**Kick-off: heavy six-axis arm for a hire fleet**

A rental firm that hires out robots by the month wants a floor-mounted six-axis arm for handling and grinding castings and weldments. Its units change site several times a year, are programmed by new people each time, and will be crashed. We plan for 200 a year.

What it must do:

- Carry 165 kg, with the load's centre up to 250 mm in front of the tool face and 150 mm to the side.
- Reach 2,650 mm from the base axis to the wrist centre, in a full circle round the base.
- Turn at 80°/s or more on the first three axes and 115°/s or more on the last three.
- Repeat within ±0.5 mm.
- Take tools on an ISO 9409-1-125-6-M10 face, stand on M20 floor anchors, and run from the customer's 400 V three-phase supply through a separate cabinet, which is another project.
- Work in grinding dust and spray, IP65, at 0 to 45 °C.
- Meet ISO 10218-1: the travel of the first three axes is limited mechanically, and the limits hold at rated load, full speed and full reach. Whatever is spent in such a hit must be replaceable on site.
- Weigh no more than 1,600 kg, for the hirer's lorry crane, and stand no higher than 2,500 mm when parked, for workshop doors.
- Allow yearly service from outside with hand tools, without opening a joint.

Factory cost should stay under €40,000 without the cabinet.

We have our own machining, painting and assembly. Around us are the usual suppliers: gear makers, sheet-metal and welding shops, moulders, iron and light-metal foundries, forges, spring makers, electronics assemblers, and the catalogue houses for drives and bearings.

# The design

**Where the load sits**

The shoulder decides this machine. With the arm stretched out, the load's centre is 1,167 + 1,201 + 475 = 2,843 mm from the shoulder axis, so 165 kg alone asks for about 4,600 N m. With the weight of the links I estimate 9,800 N m. The second case is the crash: someone's program runs the loaded arm into its end of travel at full speed.

I set the shoulder 300 mm ahead of the base axis and 700 mm up. The lower arm is 1,167 mm. From the elbow to the wrist centre it is 1,180 mm forward and 225 mm up, or 1,201 mm straight. The shoulder stops at 80° forward, where the wrist centre gets to 300 + 1,167 × sin 80° + 1,201 = 2,650 mm. With a lower arm of 1,150 mm the links would add up to 2,651 mm, but at that stop the wrist centre would be 16 mm short. With an estimated 500 kg beyond the elbow, load included, the 17 mm take under 100 N m of the shoulder's margin. A longer lower arm and shorter forearm would relieve the elbow, but at 1,450 mm the robot, parked with its lower arm upright, would stand 2,517 mm high, over the limit. As laid out it stands 2,234 mm.

**Holding the shoulder up**

The shoulder reducer is rated at 6,000 N m, so it needs help. A counterweight at 0.6 m that removes 4,300 N m weighs 730 kg, which puts the robot well past 1,600 kg. A gas cylinder is light, but its charge must be checked, and a hire fleet will forget that. I choose a coil-spring balancer behind the shoulder, which pulls on a 255 mm crank cast onto the lower arm. Two nested springs give 52 N/mm together: 8.3 kN with the arm upright, and 20 kN and 5.1 kN m at 80° forward. At most 5,500 N m is then left for the drive. Between upright and 80° the stress in the wire swings by some 500 MPa, up to about 830, so the springs' fatigue life must be worked out before release.

That margin of 500 N m also settles the forearm's material. I estimate its casting at 29 kg in aluminium A356-T6. Iron with the same walls would add about 48 kg some 1.5 m out in the worst pose, or 700 N m. The other links are ductile iron, which is stiff and cheap; at the small wrist housing I accept its weight.

**Six drives**

I buy cycloidal reducers because they come with the main bearings that carry the joint. Many planetary gearboxes would need an output bearing and another machined seat. The joints' ratings stay at or below those of the reducers, and the motors have torque in hand.

- **J1:** the stop energy of 4.3 kJ at 100°/s means an inertia of about 2,800 kg m². A 0.5 s ramp needs 9,800 N m, against a peak of 12,250.
- **J2:** 5,500 N m needed, 6,000 rated.
- **J3:** the load gives 2,710 N m, and with the links about 3,700, against 4,400 rated.
- **J4 and J5:** 165 kg at 498 mm is 806 N m. The wrist's own weight adds some 50 by my estimate; 950 is rated.
- **J6:** 165 kg at 150 mm is 243 N m, against 490.

J4's reducer also carries the forearm's tilt: an estimated 3,100 N m at rest and 7,700 in a stop on the brakes. Its tapered rollers are specified for 8,000, and for 16,000 in an emergency stop. J3's full peak torque could bring 10,200, so I set the ramps of normal work to at least 0.5 s, which brings 5,700.

At J1 and J4 the cables must pass through the middle, since a bundle outside would snag and be ground through. So these reducers are hollow, and each motor stands beside its axis with a spur pair. Play ahead of a reducer counts little: 0.08 mm at J1's 125 mm wheel radius, divided by 45, is 0.04 mm at full reach.

J5's motor sits 268 mm behind its axis and drives through a toothed belt, which keeps the wrist narrow. Motors at the elbow with long shafts and bevel gears would take weight off the wrist, but cost more precision parts. For the cost aim, J1 and J2 use the same type of motor, J5 and J6 another, and J4 and J6 the same pinion. The forearm ends in a single cheek, so there is no far-side bearing to buy or bore. J5's reducer bearings carry the wrist alone.

**Surviving a crash**

A full circle rules out a fixed stop at J1: a 50 mm pin meeting a 50 mm block at 255 mm radius loses almost 23°. The pin instead pushes a swinging dog, which meets a steel ring on either side about 2° past half a turn. The ring flattens and is replaced. It yields at 355 × 13.84² × 54 / 37.08 = 99 kN, which over 30 mm of crush takes 3.0 kJ without hardening. The arm brings 4.3, and the motor at peak torque about 1.8 more over some 0.15 rad. If flattened rings take less than 6.1 kJ in those 30 mm, J1 needs a thicker wall, and its cast seat a check for the higher force.

At J2 the run brings about 3.8 kJ: 2.6 from links and load, 0.4 from the rotor, and the rest from weight and motor pushing on at rated torque. Polyurethane pads of 66 × 40 × 30 mm would take about 0.65 kJ each by my estimate, and there is no room for enough of them. I use lengths of S355 tube, 44.45 × 28.575 × 66 mm, that lie on cast lugs: two at each end of J2, one at each end of J3. Four plastic hinges form at 355 × 7.94² × 66 / 18.26 = 81 kN. The rear pair, which has the shorter stroke, crushes 15 mm in the available 4.3°, which at about 70 kN each, with the screw holes, gives 2.1 kJ without strain hardening. With hardening I estimate 4.7 kJ. The design depends on that, so each lot of tube needs a sample flattened. At its peak of 15,000 N m the motor adds 9,000 N m over those 4.3°, or 0.075 rad, which makes 3.8 + 0.7 = 4.5 kJ. If two tubes together take less than that in those 15 mm, J2 needs a thicker wall, and its cast lugs must be checked for the higher force.

**Making the pieces**

At 200 a year, sand castings suit the links. Patterns pay back, and cores give the hollow arm, the gear chambers and the ribs in one piece. Weldments would need fixtures, stress relief and much handwork. The castings carry draft and 3 mm of stock on machined faces. Reducer seats are bored pilots with a chamfer that squeezes an O-ring, and one diamond pin clocks each side of a reducer.

Gears are 16MnCr5, hobbed, case-hardened and ground. Pins, cable tubes, piston and tool flange are turned. The belt cover is milled from plate, and the panels are laser-cut and sit on foam gaskets with steel spacers.

**Cables, assembly and service**

Two latched connectors at the back of the base bring in power and signals. Sixteen leads lie once round the inside of the drum, and rise through a 70 mm tube at J1. Those for the upper axes and the user loop past J2 and J3, and seven pass through J4. The loop in the drum takes up J1's turn. Split rubber inserts seal the tubes.

Assembly runs from the floor up: base, J1 reducer, turntable, J2 reducer, lower arm, elbow, forearm, wrist. The balancer's springs are closed in a press as a cartridge. Jack screws through the shell's rear wall then lift the piston until the crank pin is in.

Each gear chamber has at least two grease ports. The encoder cells change from outside under screw caps, and brake-release buttons sit on the rear panel. Every axis has a pair of zero holes for a setting gauge, so a crashed arm can be mastered again on site.

**Check against the brief**

- **Payload with its offsets:** to be tested. Static torque is within the rating at all six axes, but on estimated weights: J4 and J5 have about 10% in hand, and J2 has 500 of 6,000 N m, or 8%. Work them out again with the castings' modelled weights and the springs' tolerance before release. Measure their holding torques on the first unit.
- **Reach:** met, 2,650 mm with the shoulder at 80° forward.
- **Full circle:** met, ±180°.
- **Speed:** met; the slowest are J2 at 89.5°/s and J4 and J5 at 130°/s, against 80 and 115.
- **Repeatability:** to be tested. Encoders sit on the motors only, so reducer play reaches the tool: one arcminute at J1 is 0.8 mm at full reach. A limit for it must be agreed with the supplier.
- **Tool face, anchors, supply:** met in size: six M10 on 125 mm, eight holes for M20, 400 V motors. The anchors' pull in a full-speed hit is still to be worked out; J2's stop then bears about 4.5 kJ / 0.075 rad = 60 kN m.
- **IP65 and temperature:** to be tested.
- **Mechanical limits:** missed at J3, and to be tested at J1 and J2. The margin rests on hardening in the tubes and rings. J3's tube is too weak for a slow push at peak torque: (12,250 + 3,700) / 0.206 = 77 kN, against 81 for a plain tube and about 70 with its screw holes, so it may dent before hardening holds it. The lugs have no room for a longer tube, so J3 needs one with a thicker wall that bears the 77 kN at minimum yield, holes included, and still stops the full-speed hit. Its size has to be worked out, together with the higher force on the lugs and on J4's bearings.
- **Replacing spent stops:** to be tested. Rings and tubes are held by screws, but the key for a tube's screws has to pass through its flattened upper wall. If it can't, the fixing must change. After a full-speed hit, castings and reducers still need inspection.
- **Mass:** met at the specified 1,330 kg; my sum of the links is nearer 1,390. Weigh the first unit.
- **Parked height:** met, 2,234 mm with the lower arm upright.
- **Service from outside:** met by layout: grease ports, balancer nipple, cells and belt cover are reached without opening a joint.
- **Cost:** not costed; reducers, motors and castings have to be priced first. Sand castings, shared motors and pinion, and the single-cheek forearm serve it.

Two more weak spots are mine. Only J4's reducer has a specified tilt load; those of the others, J5 and J6 above all, must be agreed with the supplier. I also expect the turntable's flex to drop a fully loaded tool by about 1 mm at full reach, which programs taught without the load will show. The cabinet's software must correct for it.

The model that follows still has the present stop tube at J3. Don't release it for production until J3 has its stronger tube, and flattened samples have shown that J1's rings, J2's tubes and J3's new one absorb a full-speed hit with the motor pushing at peak torque.

design.py (build123d, millimetres) builds the pieces and their assembly, and ends with product, the parts list, where each made piece names the folder of its shop programs. Its other words: bodies: what moves as one, the first standing still; joins: how the copies of a body hold; joints: a tree, each at 0 in the pose drawn; stops: copies that meet at the end of a range; loops: pins that close a linkage; couples: gears, screws, belts and cables; followers: pushed along until they touch; springs: their two ends; cables: drawn only; order: each copy with the way it comes from, and how far; show: about six seconds of the product at work; stands: false if it is held, hung or bolted down; mounted: what a wall, door or bench holds; pushed: stays until it is moved on; yearly: how many are made in a year; spec: the ratings, loads, sizes and flows of such a product; drives: what moves each axis; tools: tool points with their payload; unit: two parts of one bought reducer or screw. Part 1 of 5:

FILE: design.py
"""Six-axis floor robot: 165 kg payload, 2650 mm reach, spring balancer behind the shoulder."""

import functools
import itertools
import math
from typing import NamedTuple

from build123d import *


# ---------------------------------------------------------------- Axes
SHOULDER_X, SHOULDER_Z = 300, 700  # J2, from the foot of J1
ARM_LENGTH = 1167  # J2 to J3; with J2 at 80 the wrist centre gets to 2650
ELBOW_RISE = 225  # J3 to the line of J4
FOREARM_ROOT = 275  # J3 to the face of the J4 carrier
FOREARM_LENGTH = 905  # from there to the wrist centre
FLANGE_REACH = 225  # wrist centre to the tool face
RANGES = [(-180, 180), (-60, 80), (-100, 70), (-180, 180), (-120, 120), (-360, 360)]  # J2, J3 and J5 count forward and down
OVERRUN = 1.2  # degrees from the end of a range to its buffer: 4 mm, twice what two cast faces stray

ARM = Pos(SHOULDER_X, 0, SHOULDER_Z)
ELBOW = ARM * Pos(0, 0, ARM_LENGTH)
FOREARM = ELBOW * Pos(FOREARM_ROOT, 0, ELBOW_RISE)
WRIST = FOREARM * Pos(FOREARM_LENGTH, 0, 0)

# ---------------------------------------------------------------- Shop sizes
STOCK = 3  # left on a casting where it is machined
DRAFT = 1.5
SHEET = 3.04
FOAM, GASKET = 3, 2  # a gasket of closed-cell EPDM as cut, and squeezed by a third down to the spacers round its screws
SPACER = {4: (4.3, 7), 5: (5.3, 8), 6: (6.4, 10)}  # bore and outside, by thread
CUTTER_R = 6.35  # the corners of milled pockets
CORD = 2  # every O-ring
GLAND = 1.4 * CORD  # the chamfer that leads a pilot in and squeezes its O-ring by 18%
LEAD = 1  # lead-in of the other bores
PILOT_PLAY = 0.04  # comes off each spigot
BALL_PRESS, NEEDLE_PRESS = 0.02, 0.04  # come off the seats of outer rings: N7 and P7
BALL_PLAY = 0.02  # is added to the seat of an outer ring that stands still and goes in blind: G6
SHAFT_PRESS = 0.02  # is left on the ground seats of inner rings, and on the shanks of diamond pins
END_FLOAT = 0.3  # of a gear between two bearings
HUB_GAP = 2  # from the face of a motor to the hub on its shaft
RUBBER_PRESS = 2.4  # of plugs and grommets: twice what a cored hole strays
PITCH = {3: 0.5, 4: 0.7, 5: 0.8, 6: 1, 8: 1.25, 10: 1.5, 12: 1.75, 16: 2, 20: 2.5, 24: 3}
TAP_DRILL = {3: 2.5, 4: 3.3, 5: 4.2, 6: 5, 8: 6.8, 10: 8.5, 12: 10.2, 16: 14, 20: 17.5, 24: 21}
CLEAR = {3: 3.4, 4: 4.5, 5: 5.5, 6: 6.6, 8: 9, 10: 11, 12: 13.5, 16: 17.5, 20: 22}
HEAD = {3: 5.5, 4: 7, 5: 8.5, 6: 10, 8: 13, 10: 16, 12: 18, 16: 24, 20: 30}  # ISO 4762
HEX_KEY = {3: 2.5, 4: 3, 5: 4, 6: 5, 8: 6, 10: 8, 12: 10, 16: 14, 20: 17}
DOWEL_LENGTH = {6: 16, 8: 20, 12: 30, 16: 60}  # half of it stands in each piece
DIAMOND_LAND, DIAMOND_PLAY, DIAMOND_FLANK = {6: 1.5, 8: 1.8, 12: 2.5, 16: 4}, 0.08, 30  # the head of a diamond pin: with these its hole may lie 0.14 to 0.18 nearer to the pilot, or further
WAYS = {"+X": (1, 0, 0), "-X": (-1, 0, 0), "+Y": (0, 1, 0), "-Y": (0, -1, 0), "+Z": (0, 0, 1), "-Z": (0, 0, -1)}
UP = (Align.CENTER, Align.CENTER, Align.MIN)
CUT = Mode.SUBTRACT


# ---------------------------------------------------------------- Drawing aids
def facing(way, x=0, y=0, z=0):
    """The plane through a point that looks along an axis."""
    return Plane((x, y, z), x_dir=(0, 1, 0) if way[1] == "X" else (1, 0, 0), z_dir=WAYS[way])


def back(plane, offset=0):
    """The plane that lies offset along this one and looks the other way."""
    return Plane(plane.origin + plane.z_dir * offset, x_dir=plane.x_dir, z_dir=-plane.z_dir)


def polar(radius, angle):
    return radius * math.cos(math.radians(angle)), radius * math.sin(math.radians(angle))


def outward(angle, radius, x=0, y=0, z=0):
    """The plane that looks away from the y axis through a point, at this angle and radius."""
    u, v = polar(1, angle)
    return Plane((x + radius * u, y, z + radius * v), x_dir=(-v, 0, u), z_dir=(u, 0, v))


def around(count, circle, start=0, group=1, step=0):
    """Places at even steps round a circle; with a group, so many stand about each, step degrees apart."""
    return [polar(circle / 2, start + k * 360 / count + (n - (group - 1) / 2) * step) for k in range(count) for n in range(group)]


def swung(points, angle, x0=0, y0=0):
    """The points, turned about the origin and moved to (x0, y0)."""
    u, v = polar(1, angle)
    return [(x0 + u * x - v * y, y0 + v * x + u * y, *rest) for x, y, *rest in points]


def corners(x, y):
    return [(x, y), (-x, y), (-x, -y), (x, -y)]


def flipped(spots):
    return [(x, -y, *rest) for x, y, *rest in spots]


def mirrored(half):
    """A whole outline from the half on one side of its x axis."""
    return half + flipped([p for p in half if p[1]])[::-1]


def outline(points, plane=Plane.XY):
    """A sketch through the points (x, y) or (x, y, corner radius)."""
    area = sum(a[0] * b[1] - a[1] * b[0] for a, b in zip(points, points[1:] + points[:1]))
    with BuildSketch(plane) as sketch:
        Polygon(*[p[:2] for p in (points if area > 0 else points[::-1])], align=None)
        for x, y, *radius in points:
            if radius:
                fillet(sketch.vertices().sort_by_distance((x, y, 0))[0], radius[0])
    return sketch.sketch


def oblong(x0, x1, y0, y1, *radii):
    """The corners of a rectangle, with one radius, or with four from (x0, y0) on."""
    points = [(x0, y0), (x1, y0), (x1, y1), (x0, y1)]
    return [(*p, r) for p, r in zip(points, radii * 4)] if radii else points


def window(length, width, radius, x=0, y=0):
    return oblong(x - length / 2, x + length / 2, y - width / 2, y + width / 2, radius)


def stadium(x0, x1, radius, plane=Plane.XY):
    with BuildSketch(plane) as sketch:
        with Locations(((x0 + x1) / 2, 0)):
            SlotCenterToCenter(x1 - x0, 2 * radius)
    return sketch.sketch


def disc(d, plane):
    with BuildSketch(plane) as sketch:
        Circle(d / 2)
    return sketch.sketch


def even(rows, count):
    """Rows at even steps, on curves that pass through the given ones and never overshoot them."""
    rates = [[(v - u) / (b[0] - a[0]) for u, v in zip(a, b)] for a, b in zip(rows, rows[1:])]
    slopes = [rates[0], *([2 * p * q / (p + q) if p * q > 0 else 0 for p, q in zip(a, b)] for a, b in zip(rates, rates[1:])), rates[-1]]
    for n in range(count):
        s = rows[0][0] + (rows[-1][0] - rows[0][0]) * n / (count - 1)
        k = max(k for k, row in enumerate(rows[:-1]) if row[0] <= s)
        h = rows[k + 1][0] - rows[k][0]
        t = (s - rows[k][0]) / h
        yield [(1 - t) ** 2 * ((1 + 2 * t) * a + t * h * p) + t * t * ((3 - 2 * t) * b + (t - 1) * h * q) for a, b, p, q in zip(rows[k], rows[k + 1], slopes[k], slopes[k + 1])]


def drafted(sketch, height, angle, edge):
    """Stands on the sketch and leans in by the angle, with its top edge rounded."""
    with BuildPart() as boss:
        extrude(sketch, height)
        draft(boss.faces().filter_by(Axis.Z, reverse=True), Plane.XY.offset(sketch.center().Z), angle)
        fillet(boss.edges().group_by(Axis.Z)[-1], edge)
    add(boss.part)


def turned(profile, plane=Plane.XY, mode=Mode.ADD):
    """Revolves the outline (diameter, height) or (diameter, height, corner radius) about the plane's normal."""
    section = Plane(plane.origin, x_dir=plane.x_dir, z_dir=-plane.y_dir)
    revolve(outline([(d / 2, *rest) for d, *rest in profile], section), Axis(plane.origin, plane.z_dir), mode=mode)


def sleeve(d, z0, z1, bore=0, plane=Plane.XY, mode=Mode.ADD):
    turned([(bore, z0), (d, z0), (d, z1), (bore, z1)], plane, mode)


def posts(plane, spots, d, height, mode=Mode.ADD):
    with Locations(plane), Locations(*spots):
        Cylinder(d / 2, height, align=UP, mode=mode)


def block(x0, x1, y0, y1, z0, z1, mode=Mode.ADD):
    with Locations((x0, y0, z0)):
        Box(x1 - x0, y1 - y0, z1 - z0, align=Align.MIN, mode=mode)


# ---------------------------------------------------------------- Machined features; each plane looks at the tool
def spun(profile, plane, spots=((0, 0),)):
    """The room that a turning tool of this outline takes at each spot."""
    with BuildPart() as room:
        turned(profile)
    return [room.part.moved(plane.location * Pos(*spot)) for spot in spots]


def sunk(sketch, depth):
    with BuildPart() as room:
        extrude(sketch, depth)
    return [room.part]


class Holes(NamedTuple):
    """Drilled holes; "tap": d is the thread, with three pitches of tap drill below it; "ream": H7; sink: a counterbore (d, depth).
    fine: a pitch other than the coarse one; through: how deep the tap drill goes, if further."""
    name: str
    plane: Plane
    spots: list
    d: float
    depth: float
    kind: str = "drill"
    sink: tuple = ()
    fine: float = 0
    through: float = 0

    @property
    def drilled(self):
        return self.through or self.depth + (3 * PITCH[self.d] if self.kind == "tap" else 0)

    @property
    def drill(self):
        if self.kind == "tap":
            return self.d - self.fine if self.fine else TAP_DRILL[self.d]
        return self.d - (0.2 if self.d < 13 else 0.5) * (self.kind == "ream")

    def rooms(self):
        pilot = [(self.drill, -self.drilled), (self.drill, -self.depth)] if self.kind == "tap" else []
        mouth = [(self.d, -self.sink[1]), (self.sink[0], -self.sink[1]), (self.sink[0], 0.5)] if self.sink else [(self.d, 0.5)]
        point = 0.3 * self.drill if self.through else 0
        return spun([(0, -self.drilled - point), *pilot, (self.d, -self.depth), *mouth, (0, 0.5)], self.plane, self.spots)


class Bore(NamedTuple):
    """A round pocket below the plane, opened from the diameter that is there already; lead: the chamfer of a fit."""
    name: str
    plane: Plane
    d: float
    depth: float
    cored: float
    lead: float = 0

    def rooms(self):
        mouth = self.d + 2 * self.lead
        wall = [(self.d, -self.lead), (mouth, 0)] if self.lead else []
        return spun([(0, -self.depth), (self.d, -self.depth), *wall, (mouth, 0.5), (0, 0.5)], self.plane)


class Ring(NamedTuple):
    """A raised round face, faced off."""
    name: str
    plane: Plane
    d: float
    inner: float = 0

    def rooms(self):
        return sunk(disc(self.d + 2, self.plane), STOCK + 2)


class Flat(NamedTuple):
    """A raised oblong face about the plane's origin, faced off; walled: the cutter stays within it."""
    name: str
    plane: Plane
    length: float
    width: float
    walled: bool = False

    def rooms(self):
        x, y = self.length / 2, self.width / 2
        return sunk(outline(oblong(-x, x, -y, y, CUTTER_R) if self.walled else oblong(-x - 1, x + 1, -y - 1, y + 1), self.plane), STOCK + 2)


class Ledge(NamedTuple):
    """The back of a flange of diameter d, faced with a disc cutter of this width down to the diameter inner."""
    name: str
    plane: Plane
    d: float
    inner: float
    width: float

    def rooms(self):
        return spun([(self.inner, -self.width), (self.d + 4, -self.width), (self.d + 4, 0), (self.inner, 0)], self.plane)


class Slots(NamedTuple):
    """Slots along the plane's x."""
    name: str
    plane: Plane
    spots: list
    d: float
    travel: float
    depth: float

    def rooms(self):
        slot = sunk(stadium(-self.travel / 2, self.travel / 2, self.d / 2), -self.depth)[0]
        return [slot.moved(self.plane.location * Pos(*spot)) for spot in self.spots]


class Keyway(NamedTuple):
    """DIN 6885, on +x; to: from the axis to its floor."""
    width: float
    to: float
    length: float

    def rooms(self):
        return sunk(outline(oblong(0, self.to, -self.width / 2, self.width / 2), Plane.XY.offset(-1)), self.length + 2)


class Groove(NamedTuple):
    """In a bore, for grease or a circlip; d: its floor."""
    d: float
    z: float
    width: float
    plane: Plane = Plane.XY

    def rooms(self):
        return spun([(0, self.z), (self.d, self.z), (self.d, self.z + self.width), (0, self.z + self.width)], self.plane)


def cut(*features):
    """Takes faces and bores away first, then holes."""
    for holes in (False, True):
        if rooms := [room for feature in features if isinstance(feature, Holes) == holes for room in feature.rooms()]:
            add(rooms, mode=CUT)


def machined(casting, *features):
    with BuildPart() as piece:
        add(casting)
        cut(*features)
    return piece.part


def cored(body, rooms):
    with BuildPart() as casting:
        add(body)
        add(rooms, mode=CUT)
    return casting.part


class Turning(NamedTuple):
    """A round piece from z = 0 up: its outside and its bore as steps (diameter, length), with a chamfer on every edge that stands out, but for teeth."""
    outside: list
    bore: list = []
    edge: float = 1
    teeth: "Gear" = None

    @property
    def length(self):
        return sum(length for _, length in self.outside)

    def contour(self, inside=False):
        steps, z, points = self.bore if inside else self.outside, 0, []
        sign = -1 if inside else 1
        for k, (d, length) in enumerate(steps):
            free = [(not 0 <= n < len(steps) or sign * (d - steps[n][0]) > 2 * self.edge) and not (self.teeth and d == self.teeth.tip) for n in (k - 1, k + 1)]
            broken = d - 2 * sign * self.edge
            points += [(broken, z), (d, z + self.edge)] if free[0] else [(d, z)]
            z += length
            points += [(d, z - self.edge), (broken, z)] if free[1] else [(d, z)]
        return points


class Gear(NamedTuple):
    """Spur teeth, 20 degrees, with one tooth on +x. Their flanks are ground to DIN 6 after hardening, by a gear maker; the hob cuts them to size here"""
    module: float
    teeth: int
    z0: float
    z1: float
    backlash: float = 0.04

    tip = property(lambda self: self.module * (self.teeth + 2))
    rim = property(lambda self: self.module * (self.teeth - 4))

    def sketch(self):
        pitch_r, step = self.module * self.teeth / 2, 360 / self.teeth
        base_r, root_r, tip_r = pitch_r * math.cos(math.radians(20)), pitch_r - 1.25 * self.module, self.tip / 2
        involute = lambda r: math.degrees(math.tan(a := math.acos(min(base_r / r, 1))) - a)
        half = lambda r: math.degrees((math.pi * self.module - 2 * self.backlash) / (4 * pitch_r)) + involute(pitch_r) - involute(r)
        start = max(base_r, root_r + 0.4 * self.module)
        flank = [(r, half(r)) for r in (start, 0.6 * start + 0.4 * tip_r, tip_r)]
        foot, edges = (root_r, min(half(start) + 0.07 * step, 0.46 * step)), []
        for k in range(self.teeth):
            rise, fall = ([polar(r, k * step + side * a) for r, a in (foot, *flank)] for side in (-1, 1))
            edges += [Edge.make_line(*rise[:2]), Edge.make_three_point_arc(*rise[1:]), Edge.make_line(rise[3], fall[3]), Edge.make_three_point_arc(*fall[:0:-1]),
                      Edge.make_line(fall[1], fall[0]), Edge.make_line(fall[0], polar(root_r, (k + 1) * step - foot[1]))]
        return Plane.XY.offset(self.z0) * Face(Wire(edges))


def round_piece(turning, *features):
    teeth = turning.teeth
    outside = [(teeth.rim if teeth and d == teeth.tip else d, z) for d, z in turning.contour()]
    with BuildPart() as piece:
        turned(outside + (turning.contour(True) or [(0, 0), (0, turning.length)])[::-1])
        cut(*features)
        if teeth:
            extrude(teeth.sketch() - disc(teeth.rim, Plane.XY.offset(teeth.z0)), teeth.z1 - teeth.z0, dir=(0, 0, 1))
    return piece.part


# ================================================================ Bought drive units
class Motor(NamedTuple):
    """An AC servo: flange face on z = 0, shaft up, plugs on +y. Its inside is"""
    title: str
    frame: float
    length: float
    plug: float  # the power plug, from the tail
    kg: float

    def pick(self, large, small):
        return large if self.frame == 180 else small

    flange = property(lambda self: self.pick(20, 12))
    pilot = property(lambda self: self.pick(114.3, 110))
    screw = property(lambda self: self.pick(12, 8))
    spots = property(lambda self: around(4, self.pick(200, 145), 45))
    shaft = property(lambda self: self.pick(35, 22))
    shaft_length = property(lambda self: self.pick(79, 48))
    nose = property(lambda self: self.shaft + 4.5)  # of a hub: it bears on the shaft's shoulder alone
    key = property(lambda self: self.pick((10, 8, 56), (6, 6, 32)))  # DIN 6885: width, height, length
    key_depth = property(lambda self: self.pick(5, 3.5))
    plug_height = property(lambda self: self.pick(44, 38))
    power_at = property(lambda self: Vector(0, self.frame / 2 + self.plug_height / 2, self.plug - self.length))
    encoder_at = property(lambda self: Vector(0, self.frame / 2 + 8, 28 - self.length))
    # from the flange back: front bearing, winding, rear bearing, brake, encoder
    stack = property(lambda self: [-self.length * share for share in (0.03, 0.09, 0.62, 0.68, 0.7, 0.83, 0.86, 0.94)])


MOTOR_PILOT_HEIGHT = 5
PLUG_WIDTH, ENCODER_PLUG = 38, 22
MAIN_MOTOR = Motor("AC servo motor 7 kW 400 V, 45 N m, to 3000 rpm, frame 180, shaft 35 x 79 with oil seal, 24 V brake 50 N m, absolute encoder, IP65", 180, 400, 145, 44)
ELBOW_MOTOR = Motor("AC servo motor 4.7 kW 400 V, 30 N m, to 3000 rpm, frame 180, shaft 35 x 79 with oil seal, 24 V brake 50 N m, absolute encoder, IP65", 180, 345, 75, 35)
ROLL_MOTOR = Motor("AC servo motor 2.3 kW 400 V, 15 N m, to 3000 rpm, frame 130, shaft 22 x 48 with oil seal, 24 V brake 15 N m, absolute encoder, IP65", 130, 285, 130, 14)
WRIST_MOTOR = Motor("AC servo motor 1.8 kW 400 V, 11.5 N m, to 3000 rpm, frame 130, shaft 22 x 48 with oil seal, 24 V brake 15 N m, absolute encoder, IP65", 130, 225, 85, 11)


@functools.cache
def make_motor_case(m):
    half, z = m.frame / 2, m.stack
    with BuildPart() as case:
        extrude(outline([(*p, 0.13 * m.frame) for p in corners(half, half)]), -m.flange)
        extrude(outline([(*p, 0.16 * m.frame) for p in around(8, (m.frame - 1) / math.cos(math.pi / 8), 22.5)]), -m.length)
        chamfer(case.edges().group_by(Axis.Z)[0], 3)
        turned([(0, 0), (m.pilot - PILOT_PLAY, 0), (m.pilot - PILOT_PLAY, MOTOR_PILOT_HEIGHT - 0.5), (m.pilot - 1, MOTOR_PILOT_HEIGHT), (0, MOTOR_PILOT_HEIGHT)])
        for at, width, height in ((m.power_at, PLUG_WIDTH, m.plug_height), (m.encoder_at, ENCODER_PLUG, 16)):
            extrude(outline(oblong(-width / 2, width / 2, -width / 2, width / 2, 6), facing("+Y", 0, half - 2, at.Z)), height + 2)
        seat, wall, way = 0.4 * m.frame, 0.86 * m.frame, m.shaft + 5.4
        turned([(0, 6), (way, 6), (way, z[0]), (seat, z[0]), (seat, z[1]), (wall, z[1]), (wall, z[2]), (seat, z[2]), (seat, z[3]), (way, z[3]),
                (way, z[4]), (wall, z[4]), (wall, z[7]), (0, z[7])], mode=CUT)
        cut(Holes("fixing", Plane.XY, m.spots, CLEAR[m.screw], m.flange))
    return case.part


@functools.cache
def make_motor_winding(m):
    z = m.stack
    with BuildPart() as winding:
        turned([(0.52 * m.frame, z[1] - 22), (0.58 * m.frame, z[1] - 22), (0.58 * m.frame, z[1] - 4, 4), (0.78 * m.frame, z[1] - 4, 4), (0.78 * m.frame, z[1] - 22),
                (0.86 * m.frame, z[1] - 22), (0.86 * m.frame, z[2] + 22), (0.78 * m.frame, z[2] + 22), (0.78 * m.frame, z[2] + 4, 4), (0.58 * m.frame, z[2] + 4, 4),
                (0.58 * m.frame, z[2] + 22), (0.52 * m.frame, z[2] + 22)])
    return winding.part


@functools.cache
def make_motor_bearings(m):
    with BuildPart() as bearings:
        for z0, z1 in (m.stack[:2], m.stack[2:4]):
            sleeve(0.4 * m.frame, z1, z0, m.shaft + 5.06)
    return bearings.part


@functools.cache
def make_motor_brake(m):
    z = m.stack
    with BuildPart() as brake:
        sleeve(0.8 * m.frame, z[5], z[4], m.shaft + 6)
        sleeve(0.82 * m.frame, z[4] - 9, z[4] - 6, 0.66 * m.frame, mode=CUT)  # the gap in which the friction disc runs
    return brake.part


@functools.cache
def make_motor_encoder(m):
    with BuildPart() as encoder:
        sleeve(48, m.stack[7], m.stack[6], 10.2)
    return encoder.part


@functools.cache
def make_motor_rotor(m):
    z, journal, magnets, shaft = m.stack, m.shaft + 5, 0.52 * m.frame - 2, m.shaft - 0.02
    with BuildPart() as rotor:
        turned([(0, m.shaft_length), (shaft - 2, m.shaft_length), (shaft, m.shaft_length - 1), (shaft, MOTOR_PILOT_HEIGHT), (journal, MOTOR_PILOT_HEIGHT),
                (journal, z[1] - 0.05), (journal + 8, z[1] - 0.05), (journal + 8, z[1] - 22), (magnets, z[1] - 22), (magnets, z[2] + 22), (journal + 8, z[2] + 22),
                (journal + 8, z[2] + 0.05), (journal, z[2] + 0.05), (journal, z[5]), (10, z[5]), (10, z[7] + 2), (0, z[7] + 2)])
        cut(Slots("keyseat", Plane((m.shaft / 2, 0, key_middle(m)), x_dir=(0, 0, 1), z_dir=(1, 0, 0)), [(0, 0)], m.key[0], m.key[2] - m.key[0], m.key_depth))
        cut(Holes("centre", Plane.XY.offset(m.shaft_length), [(0, 0)], m.screw, 2.3 * m.screw, "tap"))
    return rotor.part


def key_middle(m):
    return m.shaft_length - 4 - m.key[2] / 2


class Reducer(NamedTuple):
    """A two-stage cycloidal reducer with its own lip seals: the carrier's face on z = 0, its body below. Its inside is"""
    title: str
    ratio: float
    kg: tuple  # case, main bearings, carrier, gearing, input
    d: float  # over the flange of the case
    body: float  # the case, and its pilot
    carrier: float
    spigot: float  # the carrier's pilot
    length: float
    case_top: float  # these three: down from the carrier's face
    flange_top: float
    seat: float
    case_screw: int
    case_ring: tuple  # count, circle, first angle, and for groups their count and step
    carrier_screw: int
    carrier_ring: tuple
    dowel: int  # one diamond pin clocks the case, and one the carrier
    carrier_pin: tuple  # its radius and angle there
    sun: float  # the input gear
    way: float  # what the input needs through the discs
    hollow: float = 0
    rollers: tuple = ()  # bore, outside and width of its main bearings, if they have tapered rollers in place of balls

    case_spots = property(lambda self: around(*self.case_ring))
    carrier_spots = property(lambda self: around(*self.carrier_ring))
    dowel_spots = property(lambda self: [(-self.case_ring[1] / 2, 0), polar(*self.carrier_pin)])
    dowel_depth = property(lambda self: DOWEL_LENGTH[self.dowel] / 2 + 1)
    thread = property(lambda self: 1.5 * self.carrier_screw + 2 * PITCH[self.carrier_screw])
    race = property(lambda self: self.rollers[1] if self.rollers else self.body - 2 * max(4, round(0.025 * self.body)))  # the main bearings, outside
    journal = property(lambda self: self.rollers[0] if self.rollers else self.race - 2 * round(0.035 * self.body))  # and inside
    pins = property(lambda self: self.race - 12 if self.rollers else self.journal + 4)  # the ring in which the discs roll
    crank = property(lambda self: round((self.journal + self.sun) / 4) - 3)

    @property
    def stack(self):
        """From the output plate down: spur gears, two discs, rear plate."""
        if self.rollers:  # the spur gears lie inside the front bearing
            front, rear = -self.case_top - 1 - self.rollers[2], 3 + self.rollers[2] - self.length
            return [front + 10, front, (front + rear) / 2, rear, -self.length]
        plate = max(self.thread + 4, self.case_top + 8)
        return [-plate - (self.length - plate) * share for share in (0, 0.2, 0.46, 0.72, 1)]


SPIGOT_HEIGHT = 6
J1_REDUCER = Reducer("hollow cycloidal reducer 4900 N m, 45 to 1, 450 x 125", 45, (24, 4.7, 39, 27, 3.3), 450, 370, 340, 272, 125, 10, 48, 72,
                     12, (24, 415, 7.5), 16, (3, 305, 45, 4, 10.5), 12, (152.5, 225), 110, 112, 80)
J2_REDUCER = Reducer("cycloidal reducer 6000 N m, 201 to 1, 370 x 136", 201, (19, 3.9, 28, 24, 1.1), 370, 315, 290, 190, 136, 6, 28, 64,
                     12, (24, 343, 7.5), 16, (2, 236, 90, 9, 18), 12, (118, 0), 28, 60)
J3_REDUCER = Reducer("cycloidal reducer 4900 N m, 185 to 1, 325 x 130", 185, (13, 2.4, 19.5, 17.8, 1.3), 325, 274, 252, 170, 130, 10, 50, 80,
                     12, (20, 300, 9), 12, (3, 220, 90, 9, 12), 12, (110, 270), 28, 32)
J4_REDUCER = Reducer("hollow cycloidal reducer 1176 N m, 36.75 to 1, 250 x 107, tapered roller main bearings 152 x 192 x 24 for 8000 N m of tilt and 16000 in an emergency stop", 36.75,
                     (7.7, 2.7, 9.2, 3.2, 1.7), 250, 210, 210, 140, 107, 30, 30, 87, 8, (12, 230, 15), 10, (12, 186, 15), 8, (93, 180), 72, 74, 53, (152, 192, 24))
J5_REDUCER = Reducer("cycloidal reducer 1000 N m, 101 to 1, 190 x 70", 101, (2.7, 0.42, 4.3, 3.1, 0.25), 190, 156, 144, 80, 70, 5, 36, 56,
                     8, (12, 173, 15), 8, (16, 120, 11.25), 8, (50, 180), 24, 23)
J6_REDUCER = Reducer("cycloidal reducer 490 N m, 45 to 1, 164 x 57", 45, (2.2, 0.22, 2.5, 1.4, 0.17), 164, 130, 124, 60, 57, 10, 10, 35,
                     6, (12, 148, 15), 8, (12, 100, 15), 6, (50, 180), 24, 20)
J2_OUTLET = [polar(68, 60)]  # in the carrier's face, across the gearing from the inlet
# A centre gear runs between a bearing in the carrier and one behind its wheel; the shaft of J5 between needles in the carrier and a ball bearing in the forearm
CENTRE_BEARINGS = {J1_REDUCER: (120, 150, 16), J4_REDUCER: (80, 100, 10)}  # 61824, 61816
NOSE_BEARING = (12, 16, 10)  # HK1210


def main_bearing_places(r):
    return (r.stack[1 if r.rollers else 0], -r.case_top - 1), (r.stack[4] + 3, r.stack[3])


def centre_mouth(r):
    """The face of the carrier from which the centre gear and its bearing go in."""
    return Plane.XY.offset(SPIGOT_HEIGHT) if r is J1_REDUCER else facing("-Z", z=-r.length)


@functools.cache
def make_reducer_case(r):
    pilot, ((front, _), (_, rear)) = r.body - PILOT_PLAY, main_bearing_places(r)
    nose = [(r.body, -r.flange_top), (r.body, -r.case_top)] if r.case_top < r.flange_top else []
    with BuildPart() as case:
        turned([(r.race, -r.length), (pilot - 2, -r.length), (pilot, 1 - r.length), (pilot, -r.seat), (r.d, -r.seat), (r.d, -r.flange_top - 1), (r.d - 2, -r.flange_top),
                *nose, (r.race, -r.case_top), (r.race, front), (r.pins, front), (r.pins, rear), (r.race, rear)])
        cut(Holes("fixing", Plane.XY.offset(-r.flange_top), r.case_spots, CLEAR[r.case_screw], r.seat - r.flange_top),
            Holes("dowel", facing("-Z", z=-r.seat), r.dowel_spots[:1], r.dowel, r.dowel_depth))
    return case.part


@functools.cache
def make_reducer_bearings(r):
    with BuildPart() as bearings:
        for z0, z1 in main_bearing_places(r):
            sleeve(r.race, z0, z1, r.journal + 0.06)
    return bearings.part


@functools.cache
def make_reducer_carrier(r):
    z, spigot, lip = r.stack, r.spigot - PILOT_PLAY, r.journal + 4
    (_, front), (rear, _) = main_bearing_places(r)
    front_bore, rear_bore = {J1_REDUCER: (r.way, r.hollow), J4_REDUCER: (J4_SEAL[1], r.way)}.get(r, (0, r.way))
    with BuildPart() as carrier:
        turned([(front_bore, SPIGOT_HEIGHT), (spigot - 1, SPIGOT_HEIGHT), (spigot, SPIGOT_HEIGHT - 0.5), (spigot, 0), (r.carrier - 2, 0), (r.carrier, -1), (r.carrier, 1 - r.case_top),
                (lip, 1 - r.case_top), (lip, front + 0.05), (r.journal, front + 0.05), (r.journal, z[0]), (front_bore, z[0])])
        turned([(rear_bore, z[3]), (r.journal, z[3]), (r.journal, rear - 0.05), (lip, rear - 0.05), (lip, z[4]), (rear_bore, z[4])])
        posts(Plane.XY.offset(z[3]), around(3, 0.76 * r.journal, 60), 0.15 * r.journal, z[0] - z[3])
        cut(Holes("output", Plane.XY, r.carrier_spots, r.carrier_screw, r.thread), Holes("dowel", Plane.XY, r.dowel_spots[1:], r.dowel, r.dowel_depth))
        if r.rollers:
            sleeve(r.journal, z[1], z[0], r.journal - 10)
        if r in CENTRE_BEARINGS:
            _, d, width = CENTRE_BEARINGS[r]
            cut(Bore("centre bearing", centre_mouth(r), d + BALL_PLAY, width, r.way), Bore("relief", centre_mouth(r), d - 8, width + 1, r.way))
        if r is J1_REDUCER:
            cut(Holes("grease ways", Plane.XY.offset(SPIGOT_HEIGHT), around(3, 176, 60), 20, SPIGOT_HEIGHT + r.length))
        if r is J2_REDUCER:
            cut(plug_port(Plane.XY.offset(SPIGOT_HEIGHT), SPIGOT_HEIGHT - z[0])._replace(spots=J2_OUTLET))
        if r is J3_REDUCER:  # the cap's screw closes the grease outlet
            cut(Holes("cap", Plane.XY.offset(SPIGOT_HEIGHT), CAP_SPOT, 8, 16, "tap", through=SPIGOT_HEIGHT - z[0]))
        if r is J4_REDUCER:
            sleeve(J4_SEAL[1], z[0], SPIGOT_HEIGHT - J4_SEAL[2], J4_SEAL[1] - 5)
        if r is J5_REDUCER:
            sleeve(NOSE_BEARING[1] - BALL_PRESS, z[0], z[0] + NOSE_BEARING[2] + 1, mode=CUT)
    return carrier.part


@functools.cache
def make_reducer_gearing(r):
    """Three crankshafts with their spur gears, and the two cycloid discs; the teeth are left off"""
    z, cranks = r.stack, around(3, 2 * r.crank)
    with BuildPart() as gearing:
        for z0, z1 in (z[1:3], z[2:4]):
            sleeve(r.pins - 1, z1 + 0.5, z0 - 0.5, r.way)
        posts(Plane.XY.offset(z[3]), around(3, 0.76 * r.journal, 60), 0.15 * r.journal + 4, z[0] - z[3], CUT)
        posts(Plane.XY.offset(z[3]), cranks, 0.11 * r.journal, z[0] - z[3])
        posts(Plane.XY.offset(z[1] + 0.5), cranks, 2 * r.crank - r.sun - 0.6, z[0] - z[1] - 1)
    return gearing.part


@functools.cache
def make_input_gear(r, gap):
    """The input gear of J2 or J3, bored and keyed for a motor whose flange is gap behind the reducer. The floor of its bore bears on the shaft's end."""
    m, face = MAIN_MOTOR, -r.length - gap
    start, end, top = face + MOTOR_PILOT_HEIGHT + HUB_GAP, face + m.shaft_length, r.stack[0] - 1
    with BuildPart() as gear:
        turned([(m.shaft + 2, start), (56, start), (56, end + 9), (r.sun, end + 9), (r.sun, top), (HEAD[12] + 1, top),
                (HEAD[12] + 1, end + INPUT_WEB), (CLEAR[12], end + INPUT_WEB), (CLEAR[12], end), (m.shaft, end), (m.shaft, start + 1)])
        block(0, MAIN_KEYWAY.to, -m.key[0] / 2, m.key[0] / 2, face, end - 1, CUT)
    return gear.part


@functools.cache
def make_centre_gear(r, bore, flange, spigot, reach, holes):
    """The hollow input gear of J1 or J4; its flange carries the wheel at the height reach, and its shoulder stands on the bearing in the carrier."""
    way, shoulder, (journal, _, width) = math.copysign(1, reach), centre_mouth(r).origin.Z, CENTRE_BEARINGS[r]
    start, seat = r.stack[1] + 1 if way > 0 else r.stack[0] - 1, journal + SHAFT_PRESS
    with BuildPart() as gear:
        turned([(bore, start), (r.sun, start), (r.sun, shoulder - way * width), (seat, shoulder - way * width), (seat, shoulder), (journal + 6, shoulder),
                (journal + 6, reach - way * CENTRE_FLANGE), (flange, reach - way * CENTRE_FLANGE), (flange, reach),
                (spigot - PILOT_PLAY, reach), (spigot - PILOT_PLAY, reach + way * 4), (bore, reach + way * 4)])
        cut(Holes("wheel", facing("+Z" if way > 0 else "-Z", z=reach), around(*holes[1:]), holes[0], CENTRE_FLANGE))
    return gear.part


@functools.cache
def make_input_shaft(r, collar, stub):
    """The input shaft of J5 or J6: a collar behind the reducer, then a keyed stub with a tapped end. That of J5 has only its nose borne in the reducer;
    that of J6 has both its bearings there, which are left off"""
    shoulder, d, top = -r.length - collar, INPUT_SHAFT - 0.01, r.stack[0] - 0.5
    nose, tip = NOSE_BEARING[0] - 0.01, top + NOSE_BEARING[2] + 1
    end = [(0, tip), (nose - 1, tip), (nose, tip - 0.5), (nose, top)] if r is J5_REDUCER else [(0, top)]
    with BuildPart() as shaft:
        turned([*end, (r.sun, top), (r.sun, r.stack[1] - 0.4), (INPUT_SHAFT - 0.06, r.stack[1] - 0.4), (INPUT_SHAFT - 0.06, -r.length - 0.5),
                (INPUT_COLLAR, -r.length - 0.5), (INPUT_COLLAR, shoulder + 0.5), (INPUT_COLLAR - 1, shoulder), (d, shoulder), (d, shoulder - stub + 0.5), (d - 1, shoulder - stub), (0, shoulder - stub)])
        cut(Slots("keyseat", Plane((INPUT_SHAFT / 2, 0, shoulder - stub + INPUT_KEY_AT), x_dir=(0, 0, 1), z_dir=(1, 0, 0)), [(0, 0)], INPUT_KEY[0], INPUT_KEY[2] - INPUT_KEY[0], 3.5))
        cut(Holes("centre", facing("-Z", z=shoulder - stub), [(0, 0)], 8, 19))
    return shaft.part


INPUT_WEB, CENTRE_FLANGE = 21, 14
INPUT_SHAFT, INPUT_COLLAR, INPUT_KEY, INPUT_KEY_AT = 20, 25, (6, 6, 14), 9
MAIN_KEYWAY = Keyway(10, 20.8, 75)


# ================================================================ Standard parts
@functools.cache
def make_screw(size, length, kind):
    tip, key = min(0.6, 0.12 * size), HEX_KEY[size if kind == "ISO4762" else size - 1]
    head = {"ISO4762": [(size, 0), (HEAD[size], 0), (HEAD[size], 0.9 * size), (HEAD[size] - 0.2 * size, size)],
            "ISO7380": [(size, 0), (1.9 * size, 0), (1.9 * size, 0.08 * size), (1.5 * size, 0.3 * size), (0.8 * size, 0.55 * size)]}[kind]
    with BuildPart() as screw:
        turned([(0, -length), (size - 2 * tip, -length), (size, tip - length), *head, (0, head[-1][1])])
        with BuildSketch(Plane.XY.offset(head[-1][1])):
            RegularPolygon(key / 2, 6, major_radius=False)
        extrude(amount=-0.44 * size, mode=CUT)
    return screw.part


@functools.cache
def make_lock_nut(size):
    """ISO 10511."""
    flats, steel, height = {4: (7, 3.2, 5), 6: (10, 5.2, 7)}[size]
    with BuildPart() as nut:
        with BuildSketch():
            RegularPolygon(flats / 2, 6, major_radius=False)
            Circle(size / 2, mode=CUT)
        extrude(amount=steel)
        turned([(size, steel), (0.94 * flats, steel), (0.94 * flats, height - 0.5), (0.8 * flats, height), (size, height)])
    return nut.part


BONDED_SEALS, BONDED_THICK, BONDED_LIP = {3: (3.6, 4.7, 7.5), 4: (4.5, 5.4, 7), 6: (6.7, 8.25, 11)}, 1, 0.15  # inside of the lip, inside and outside of the ring


def make_bonded_ring(size):
    return make_ring(*BONDED_SEALS[size][1:], BONDED_THICK)


@functools.cache
def make_bonded_lip(size):
    bore, web, _ = BONDED_SEALS[size]
    lower = [(bore, 0.3 * BONDED_THICK), (0.75 * bore + 0.25 * web, -BONDED_LIP), ((bore + web) / 2, -BONDED_LIP), (web - 0.02, 0)]
    with BuildPart() as lip:
        turned(lower + [(d, BONDED_THICK - z) for d, z in lower[::-1]])
    return lip.part


def make_stud(size, length):
    with BuildPart() as stud:
        sleeve(size, -length, 0)
        chamfer(stud.edges().sort_by(Axis.Z)[0], 0.6)
    return stud.part


@functools.cache
def make_ring(bore, d, width, edge=0.0):
    """A washer, sleeve, bush, dowel or one ring of a bearing."""
    with BuildPart() as ring:
        sleeve(d, 0, width, bore)
        if edge:
            chamfer(ring.edges().filter_by(GeomType.CIRCLE), edge)
    return ring.part


@functools.cache
def make_bearing_ring(bore, d, width, outer):
    """The balls are drawn as a rib of the outer ring that runs in the inner ring's groove"""
    middle = bore + (d - bore) / 3
    track = lambda play: [(middle + play, width / 4 + play), (middle - 3 + play, 0.4 * width + play), (middle - 3 + play, 0.6 * width - play), (middle + play, 0.75 * width - play)]
    with BuildPart() as ring:
        if outer:
            turned([(middle + 0.06, 0.3), (d - 0.7 * (d - middle), 0.3), (d - 0.7 * (d - middle), 0), (d - 1, 0), (d, 0.5), (d, width - 0.5), (d - 1, width),
                    (d - 0.7 * (d - middle), width), (d - 0.7 * (d - middle), width - 0.3), (middle + 0.06, width - 0.3), *track(0.06)[::-1]])
        else:
            turned([(bore + 1, 0), (middle, 0), *track(0), (middle, width), (bore + 1, width), (bore, width - 0.5), (bore, 0.5)])
    return ring.part


@functools.cache
def make_dowel(d):
    return make_ring(0, d, DOWEL_LENGTH[d], d / 10)


@functools.cache
def make_diamond_pin(d, seat, length):
    """Its round shank, for a hole of the size seat, lies below z = 0. Its head bears with two lands on y, and is relieved along x"""
    half, edge, head, shank = DOWEL_LENGTH[d] / 2, d / 10, d - DIAMOND_PLAY, seat + SHAFT_PRESS
    slope = math.tan(math.radians(DIAMOND_FLANK))
    waist = (DIAMOND_LAND[d] + slope * math.sqrt(head ** 2 - DIAMOND_LAND[d] ** 2)) / 2
    with BuildPart() as pin:
        turned([(0, 0), (head, 0), (head, half - edge), (head - 2 * edge, half), (0, half)])
        extrude(outline(mirrored([(waist, 0), (0, waist / slope), (-waist, 0)])), half, mode=Mode.INTERSECT)
        turned([(0, -length), (shank - 2 * edge, -length), (shank, edge - length), (shank, 0), (0, 0)])
    return pin.part


def make_ball_ring(bore, d, ball, wide, narrow, outer):
    """One ring of a spherical plain bearing, about its centre."""
    with BuildPart() as ring:
        if outer:
            sleeve(d, -narrow / 2, narrow / 2)
            chamfer(ring.edges().filter_by(GeomType.CIRCLE), 1)
            Sphere(ball / 2 + 0.03, mode=CUT)
        else:
            Sphere(ball / 2)
            sleeve(d, -wide / 2, wide / 2, bore, mode=Mode.INTERSECT)
    return ring.part


@functools.cache
def make_o_ring(d):
    with BuildPart() as ring:
        Torus((d + CORD) / 2, CORD / 2)
    return ring.part


@functools.cache
def make_shaft_seal(bore, seat, width):
    """Its open side, on z = 0, faces the grease."""
    d = seat + 0.3  # its rubber rim is this much oversize
    with BuildPart() as seal:
        turned([(d, 0), (d, width), (bore + 1, width), (bore + 1, width - 2), (bore - 0.4, 2), (bore + 4, 1), (bore + 4, width - 2), (d - 3, width - 2), (d - 3, 0)])
    return seal.part


def make_circlip(groove, thick):
    """DIN 472, as it lies in its groove."""
    lugs = [polar(groove / 2 - 3.4, -90 + side * 18) for side in (1, -1)]
    with BuildPart() as circlip:
        with BuildSketch():
            Circle(groove / 2)
            with Locations((0, -0.8)):
                Circle(groove / 2 - 3.3, mode=CUT)
            with Locations(*lugs):
                Circle(2.5)
                Circle(1.25, mode=CUT)
            Rectangle(7, groove, align=(Align.CENTER, Align.MAX), mode=CUT)
        extrude(amount=thick)
    return circlip.part


@functools.cache
def make_key(width, height, length):
    """DIN 6885 A: its underside on x = 0, its length along z."""
    with BuildPart() as key:
        extrude(stadium((width - length) / 2, (length - width) / 2, width / 2 - 0.01, Plane((0, 0, 0), x_dir=(0, 0, 1), z_dir=(1, 0, 0))), height)
    return key.part


@functools.cache
def make_screw_plug():
    """DIN 908, M10 x 1; it is set with thread sealant."""
    with BuildPart() as plug:
        turned([(0, -8), (9, -8), (10, -7.5), (10, 0), (14, 0), (14, 3), (0, 3)])
        with BuildSketch(Plane.XY.offset(3)):
            RegularPolygon(2.5, 6, major_radius=False)
        extrude(amount=-5, mode=CUT)
    return plug.part


@functools.cache
def make_taper_plug():
    """DIN 906, M10 x 1; it is set with thread sealant."""
    with BuildPart() as plug:
        turned([(0, -8), (8.8, -8), (9.8, -7.4), (10, -0.6), (8.8, 0), (0, 0)])
        with BuildSketch():
            RegularPolygon(2.5, 6, major_radius=False)
        extrude(amount=-4, mode=CUT)
    return plug.part


def make_grease_nipple():
    """DIN 71412 A, M6."""
    with BuildPart() as nipple:
        turned([(0, -5.5), (4.8, -5.5), (6, -4.9), (6, 3), (4.9, 4.4), (4.9, 5.8), (6.5, 6.8), (6.5, 7.9), (3.2, 10.5), (2, 10.5), (2, 9.5), (0, 9.5)])
        with BuildSketch():
            RegularPolygon(3.5, 6, major_radius=False, rotation=30)
        extrude(amount=3)
        with Locations((0, 0, 9.6)):
            Sphere(0.9)  # the ball that closes it
        sleeve(2.5, -5.5, 3, mode=CUT)
    return nipple.part


# A buffer is a crush tube of S355, which flattens at a nearly even force, stops the stretched and loaded arm from full speed, and is then renewed.
# It lies with a flat on a cast lug, which takes the blow, so that its screws carry no load; they go in through its upper wall. J2 has two at each end and J3 one
BUFFER_D, BUFFER_BORE, BUFFER_LENGTH = 44.45, 28.575, 66  # seamless tube 1 3/4 x 5/16 in
BUFFER_HEIGHT, BUFFER_GRIP, BUFFER_SPOTS = 43.5, 5.5, [(-20, 0), (20, 0)]
BUFFER_AXIS = facing("+X", z=BUFFER_HEIGHT - BUFFER_D / 2)
BUFFER_FLAT = Flat("flat", facing("-Z"), BUFFER_LENGTH, 14)
BUFFER_HOLES = Holes("screws", Plane.XY.offset(BUFFER_HEIGHT), BUFFER_SPOTS, CLEAR[6], BUFFER_HEIGHT + 1, sink=(HEAD[6] + 1, BUFFER_HEIGHT - BUFFER_GRIP))


@functools.cache
def make_stop_buffer():
    with BuildPart() as buffer:
        sleeve(BUFFER_D, -BUFFER_LENGTH / 2, BUFFER_LENGTH / 2, BUFFER_BORE, BUFFER_AXIS)
        cut(BUFFER_FLAT, BUFFER_HOLES)
    return buffer.part


# ================================================================ Base
FOOT_OUTLINE = [(256, 104, 12), (303, 140, 30), (303, 256, 48), (60, 280, 900), (-170, 271, 600), (-372, 243, 12)]
FOOT_UNDER, FOOT_TOP = 5, 40
DRUM_D, DRUM_TOP, DRUM_WALL = 500, 228, 32
BOX_OUTLINE = [(-140, 168, 14), (-283, 168, 25), (-365, 237, 24), (-449, 237, 14)]
BOX_ROOM = [(-130, 140), (-295, 140, 25), (-375, 208, 15), (-428, 208, 8)]
BOX_TOP, BASE_FLOOR, FOOT_BLEND = 208, 26, 15
FLOOR_BOLTS = [(267, 173), (-200, 222)]  # M20 anchors, on each side
LIFTING_HOLES = [(225, 222), (-252, 222)]  # four more
FEET = [(225, 222, 46, 46), (269, 173, 40, 46), (-226, 222, 98, 46)]  # x, y, length, width
DOWEL_PILOTS = [(265, 225), (-305, 228)]  # opened up on site; they also hold the casting on the mill
FRONT_FACE, FRONT_PLATE = facing("+X", 260, 0, 74), (196, 130, SHEET)
FRONT_SPOTS = corners(88, 55)
REAR_FACE, PANEL = facing("-X", -451, 0, 108), (430, 176, SHEET)
PANEL_SPOTS = corners(203, 77) + corners(68, 77)
FRONT_WINDOW, REAR_WINDOW = (144, 80, 14), (376, 128, 14)
J1_PLANE = facing("+Z", z=DRUM_TOP + J1_REDUCER.seat)
DRUM_PLUG = facing("+X", DRUM_D / 2 + 3, 0, 198)  # grease that is pumped in at the deck passes down through the J1 reducer into the sump, and leaves here
SUMP_UNDER, SUMP_FLOOR, J1_SEAL = 151, 167, (J1_REDUCER.hollow, 100, 10)
EARTH_BOSS = facing("-Y", -425, -239, 42)  # for the earth of the cell
PILLAR = (-246, -214, -16, 16)  # it faces the rear window, and takes a clip
BASE_CLAMP = Plane((PILLAR[0], 0, 112), x_dir=(0, 0, -1), z_dir=(-1, 0, 0))
EARTH_POST = (-385, -355, -215, -154)  # just inside the rear window
BASE_EARTH = facing("-X", EARTH_POST[0], -168, 66)
# The J1 stop: a pin under the turntable's nose pushes a dog aside until it meets a steel ring, 2 degrees past half a turn either way. The ring lies against a wall on the base.
# It yields at 110 kN, takes the 4.3 kJ of the stretched and loaded arm at full speed in 30 of crush, and is then renewed. Dog
STOP_RADIUS, STOP_SOCKET, PIVOT_SOCKET_D, NOSE_DEPTH, PIVOT_DEPTH = 255, 50, 40, 50, 33
STOP_PIN = Turning([(STOP_SOCKET - 0.1, 96)])
STOP_PIN_HOLE = Holes("screw", Plane.XY.offset(STOP_PIN.length), [(0, 0)], CLEAR[12], STOP_PIN.length + 1, sink=(20, 14))
PIVOT_PIN = Turning([(PIVOT_SOCKET_D - 0.1, 72), (46, 6)], [(CLEAR[16], 46), (27, 32)])
DOG_PIVOT, DOG_LENGTH, DOG_R, DOG_EYE, DOG_THICK, DOG_SWING = facing("+Z", -400, 0, 256), 180, 25, 76, 38.1, 23
DOG_BORE = Bore("pivot bore", Plane.XY.offset(DOG_THICK), PIVOT_SOCKET_D + 0.5, DOG_THICK + 1, 0)
STOP_RING_D, STOP_RING_AT, DOG_WALL_TOP, DOG_WALL_THICK, DOG_PLINTH_TOP = 88, 122, 296, 42, 238
STOP_RING = Turning([(STOP_RING_D, 54)], [(60.325, 54)])
STOP_RING_HOLE = Holes("screw", facing("+X", STOP_RING_D / 2, 0, STOP_RING.length / 2), [(0, 0)], 8, 17, "tap")
STOP_RING_SEATS = [Plane((x, y, DOG_WALL_TOP), x_dir=(*polar(1, side * (DOG_SWING + 90)), 0), z_dir=(0, 0, 1))  # each looks along x at its wall
                   for side in (1, -1) for x, y in swung([(STOP_RING_AT, side * (DOG_R + STOP_RING_D / 2))], side * DOG_SWING, DOG_PIVOT.origin.X)]
DOG_WALL_FACE, DOG_WALL_BACK = DOG_R + STOP_RING_D - STOCK - 1, DOG_R + STOP_RING_D + DOG_WALL_THICK + STOCK  # wall and plinth are drawn along and across the dog as it meets a ring

DOG_WALL = [(154, DOG_WALL_FACE, 6), (140, DOG_WALL_BACK, 12), (56, DOG_WALL_BACK, 12), (56, DOG_WALL_FACE, 6)]
DOG_PLINTH = [(140, 10, 20), (162, 94, 20), (134, 150, 10), (60, 150, 10), (40, 60, 30)]
LARGE_SEAT_PLAY = 0.1  # on the two pilots over 300, which the mill holds to 0.14


def case_seat(r, plane, depth, thread):
    """The pilot, the tapped ring and the dowel's hole that take a reducer's case; plane: its carrier's face."""
    seat = plane.offset(-r.seat)
    return [Bore("reducer pilot", seat, r.body + LARGE_SEAT_PLAY * (r.body > 300), depth, r.body - 2 * STOCK, GLAND), Holes("reducer screws", seat, r.case_spots, r.case_screw, thread, "tap"),
            Holes("reducer dowel", seat, r.dowel_spots[:1], r.dowel, r.dowel_depth, "ream")]


def carrier_dowel(r, plane):
    """In the link that is screwed to the carrier; plane: the carrier's face."""
    return Holes("carrier dowel", back(plane), flipped(r.dowel_spots[1:]), r.dowel, r.dowel_depth, "ream")


def zero_hole(plane):
    """Each axis has one in either link. At zero they stand in line, and a setting gauge with two pins drops into both"""
    return Holes("zero hole", plane, [(0, 0)], 6, 8, "ream")


def stop_socket(plane, d, depth, screw, cored=0):
    return [Bore("stop pin socket", plane, d, depth, cored, LEAD), Holes("stop screw", plane.offset(-depth), [(0, 0)], screw, 1.75 * screw, "tap")]


def motor_seat(m, plane, cored):
    """plane: the motor's flange, its shaft up."""
    seat = back(plane)
    return [Bore("motor pilot", seat, m.pilot, MOTOR_PILOT_HEIGHT + 2, cored, GLAND), Holes("motor screws", seat, m.spots, m.screw, m.pick(19, 16), "tap")]


def plug_port(plane, through):
    """Each gear chamber has two: grease goes in at one, and air or spent grease leaves by the other."""
    return Holes("plug port", plane, [(0, 0)], 10, 12, "tap", fine=1, through=through)


BASE_UNDER = [Flat("foot", facing("-Z", x, side * y), length, width) for x, y, length, width in FEET for side in (1, -1)]
PIVOT_SOCKET = stop_socket(DOG_PIVOT, PIVOT_SOCKET_D, PIVOT_DEPTH, 16)
RING_CRADLES = [Bore("stop ring cradle", seat, STOP_RING_D, STOP_RING.length + 1, STOP_RING_D - 2 * STOCK - 2) for seat in STOP_RING_SEATS]
RING_SCREW_FLATS = [Slots("stop ring screw seat", Plane(seat.from_local_coords((STOP_RING_D / 2 + DOG_WALL_THICK + 1.5 * CUTTER_R, 0)), x_dir=seat.y_dir, z_dir=seat.z_dir),
                          [(0, 0)], 3 * CUTTER_R, 16, 38) for seat in STOP_RING_SEATS]
RING_SCREW_HOLES = [Holes("stop ring screw", Plane(seat.from_local_coords((STOP_RING_D / 2 + DOG_WALL_THICK, 0, -STOP_RING.length / 2)), x_dir=(0, 0, 1), z_dir=seat.x_dir),
                          [(0, 0)], CLEAR[8], DOG_WALL_THICK + 2) for seat in STOP_RING_SEATS]
BASE_TOP = [Ring("reducer seat", Plane.XY.offset(DRUM_TOP), 462, 360), *case_seat(J1_REDUCER, J1_PLANE, 38, 25),
            Bore("seal seat", Plane.XY.offset(SUMP_FLOOR), J1_SEAL[1], J1_SEAL[2], J1_SEAL[0] + 6, LEAD), Ring("dog seat", DOG_PIVOT, 64), PIVOT_SOCKET[0]]
ANCHORS = [Holes("anchor holes", Plane.XY.offset(FOOT_TOP), FLOOR_BOLTS + flipped(FLOOR_BOLTS), CLEAR[20], FOOT_TOP, sink=(38, 2)),
           Holes("lifting holes", Plane.XY.offset(FOOT_TOP), LIFTING_HOLES + flipped(LIFTING_HOLES), 24, FOOT_TOP + 10, "tap", sink=(50, 2))]
BASE_JIG = [Holes("dowel pilots", Plane.XY.offset(FOOT_TOP), DOWEL_PILOTS + flipped(DOWEL_PILOTS), 9, FOOT_TOP),
            Holes("front plate screws", FRONT_FACE, FRONT_SPOTS, 5, 11, "tap"), Holes("panel screws", REAR_FACE, PANEL_SPOTS, 6, 11, "tap"),
            Holes("earth screw", EARTH_BOSS, [(0, 0)], 10, 18, "tap"), plug_port(DRUM_PLUG, 38), PIVOT_SOCKET[1], zero_hole(facing("+Y", 0, DRUM_D / 2 + 0.5, 200)),
            *(Holes("inner screw", boss, [(0, 0)], 6, 12, "tap") for boss in (BASE_CLAMP, BASE_EARTH)), *RING_SCREW_HOLES]


@functools.cache
def base_room():
    with BuildPart() as room:
        inside, mouth, under, way = DRUM_D - 2 * DRUM_WALL, J1_REDUCER.body - 2 * STOCK, DRUM_TOP - 36, J1_SEAL[0] + 6
        extrude(outline(mirrored(BOX_ROOM), Plane.XY.offset(BASE_FLOOR)), BOX_TOP - BASE_FLOOR - 24)
        sleeve(inside + 48, SUMP_UNDER, BOX_TOP, mode=CUT)
        turned([(0, BASE_FLOOR), (inside, BASE_FLOOR, 12), (inside, SUMP_UNDER, 12), (way, SUMP_UNDER), (way, SUMP_FLOOR), (inside, SUMP_FLOOR, 8), (inside, under, 12),
                (mouth, under), (mouth, DRUM_TOP + STOCK), (0, DRUM_TOP + STOCK)])
        extrude(outline(oblong(*PILLAR, 6), Plane.XY.offset(BASE_FLOOR)), BOX_TOP - BASE_FLOOR - 24, mode=CUT)
        extrude(outline(oblong(*EARTH_POST, 4), Plane.XY.offset(BASE_FLOOR)), BASE_EARTH.origin.Z + 14 - BASE_FLOOR, mode=CUT)
        extrude(outline(window(*REAR_WINDOW), REAR_FACE), -30)
        extrude(outline(window(*FRONT_WINDOW), FRONT_FACE), -70)
        block(196, 222, -12, 12, under - 20, under + 14)  # the way to the plug
    return room.part


@functools.cache
def base_body():
    with BuildPart() as base:
        drafted(outline(mirrored(FOOT_OUTLINE), Plane.XY.offset(FOOT_UNDER)), FOOT_TOP - FOOT_UNDER, 3, 5)
        drafted(outline(mirrored(BOX_OUTLINE), Plane.XY.offset(FOOT_UNDER)), BOX_TOP - FOOT_UNDER, 1, 6)
        toe = DRUM_D + 8 + 2 * FOOT_BLEND
        turned([(0, FOOT_TOP - 4), (toe, FOOT_TOP - 4), (toe, FOOT_TOP), (DRUM_D + 7, FOOT_TOP, FOOT_BLEND), (DRUM_D, DRUM_TOP - 6, 12), (462, DRUM_TOP - 5),
                (460, DRUM_TOP + STOCK), (0, DRUM_TOP + STOCK)])
        blend = [(-6, -4), (FOOT_BLEND, -4), (FOOT_BLEND, 0), (-1, 0, FOOT_BLEND), (-1, FOOT_BLEND + 1), (-6, FOOT_BLEND + 1)]  # from the foot up the sides of the box
        with BuildPart(mode=Mode.PRIVATE) as blends:
            for (x0, y0, _), (x1, y1, _), length in zip(BOX_OUTLINE, BOX_OUTLINE[1:3], (143, 88)):
                along = Vector(x1 - x0, y1 - y0).normalized()
                extrude(outline(blend, Plane((x0, y0, FOOT_TOP), x_dir=(along.Y, -along.X, 0), z_dir=-along)), length, dir=along)
        add([blends.part, blends.part.mirror(Plane.XZ)])
        extrude(outline(mirrored([(200, 106), (FRONT_FACE.origin.X + 10, 103)]), Plane.XY.offset(FOOT_UNDER)), 140, taper=DRAFT)
        block(FRONT_FACE.origin.X, 275, -104, 104, 0, 150, CUT)
        extrude(outline(window(PANEL[0] + 6, PANEL[1] + 6, 10), REAR_FACE), -12)
        sleeve(26, -12, 0, plane=DRUM_PLUG)
        sleeve(30, -10, 0, plane=EARTH_BOSS)
        turned([(0, STOCK), (60, STOCK), (66, BOX_TOP - DOG_PIVOT.origin.Z - 2), (0, BOX_TOP - DOG_PIVOT.origin.Z - 2)], DOG_PIVOT)
        wall, plinth = (swung(points, DOG_SWING, DOG_PIVOT.origin.X) for points in (DOG_WALL, DOG_PLINTH))
        extrude(outline(mirrored(plinth), Plane.XY.offset(BOX_TOP - 2)), DOG_PLINTH_TOP - BOX_TOP + 2, taper=DRAFT)
        for points in (wall, flipped(wall)):
            extrude(outline(points, Plane.XY.offset(BOX_TOP - 2)), DOG_WALL_TOP - BOX_TOP + 2, taper=1)
        for foot in BASE_UNDER:
            extrude(outline(window(foot.length, foot.width, 10), foot.plane.offset(-FOOT_UNDER)), FOOT_UNDER + STOCK, taper=5)
    return base.part


def base_casting():
    return cored(base_body(), base_room())


def make_base():
    return machined(base_casting(), *BASE_UNDER, *BASE_TOP, *RING_CRADLES, *RING_SCREW_FLATS, *ANCHORS, *BASE_JIG)


def make_stop_pin():
    return round_piece(STOP_PIN, STOP_PIN_HOLE)


def make_dog_pivot():
    return round_piece(PIVOT_PIN)


def make_stop_ring():
    return round_piece(STOP_RING, STOP_RING_HOLE)


def dog_blank():
    with BuildPart() as blank:
        with BuildSketch():
            add(outline(mirrored([(0, DOG_R), (DOG_LENGTH, DOG_R, 12)])))
            Circle(DOG_EYE / 2)
        extrude(amount=DOG_THICK)
    return blank.part


def make_stop_dog():
    return machined(dog_blank(), DOG_BORE)


def plate(length, width, thickness, radius, *holes, windows=()):
    with BuildPart() as sheet:
        extrude(outline(window(length, width, radius)), thickness)
        for spots, d in holes:
            posts(Plane.XY, spots, d, thickness, CUT)
        for points in windows:
            extrude(outline(points), thickness, mode=CUT)
    return sheet.part


def make_front_plate():
    return plate(*FRONT_PLATE, 4, (FRONT_SPOTS, CLEAR[5]))


def make_front_gasket():
    return plate(*FRONT_PLATE[:2], FOAM, 4, (FRONT_SPOTS, SPACER[5][1]), windows=[window(*FRONT_WINDOW)])


# ================================================================ J1 gears and cable tube
J1_WHEEL_TEETH, J1_PINION_TEETH = Gear(2.5, 100, 0, 25), Gear(2.5, 25, 48, MAIN_KEYWAY.length)
J1_CENTRES = J1_WHEEL_TEETH.module * (J1_WHEEL_TEETH.teeth + J1_PINION_TEETH.teeth) / 2
J1_WHEEL_AT = 35  # above the carrier
J1_BEARING = (100, 125, 13)  # 61820
J1_WHEEL = Turning([(J1_WHEEL_TEETH.tip, 25), (106, 9), (J1_BEARING[0] + SHAFT_PRESS, J1_BEARING[2])], [(96, 6), (84, 41)], 0.5, J1_WHEEL_TEETH)
J1_WHEEL_SCREWS = (8, 8, 124)  # size, count, circle
J1_WHEEL_HOLES = Holes("wheel screws", Plane.XY.offset(25), around(*J1_WHEEL_SCREWS[1:]), CLEAR[8], 26, sink=(15, 9))
J1_PINION = Turning([(MAIN_MOTOR.nose, HUB_GAP), (54, J1_PINION_TEETH.z0 - HUB_GAP), (J1_PINION_TEETH.tip, 27)], [(MAIN_MOTOR.shaft, MAIN_KEYWAY.length)], 0.5, J1_PINION_TEETH)
J1_TUBE = Turning([(J1_REDUCER.hollow - PILOT_PLAY, 262), (112, 6)], [(69.85, 268)])  # its end turns in the seal of the sump
J1_TUBE_SPOTS = around(4, 99, 45)


def make_j1_wheel():
    return round_piece(J1_WHEEL, J1_WHEEL_HOLES)


def make_j1_pinion():
    return round_piece(J1_PINION, MAIN_KEYWAY)


def flange_holes(turning, spots, size):
    """Through the flange that ends a turned piece."""
    return Holes("flange screws", Plane.XY.offset(turning.length), spots, CLEAR[size], turning.outside[-1][1] + 1)


J1_TUBE_HOLES = flange_holes(J1_TUBE, J1_TUBE_SPOTS, 5)
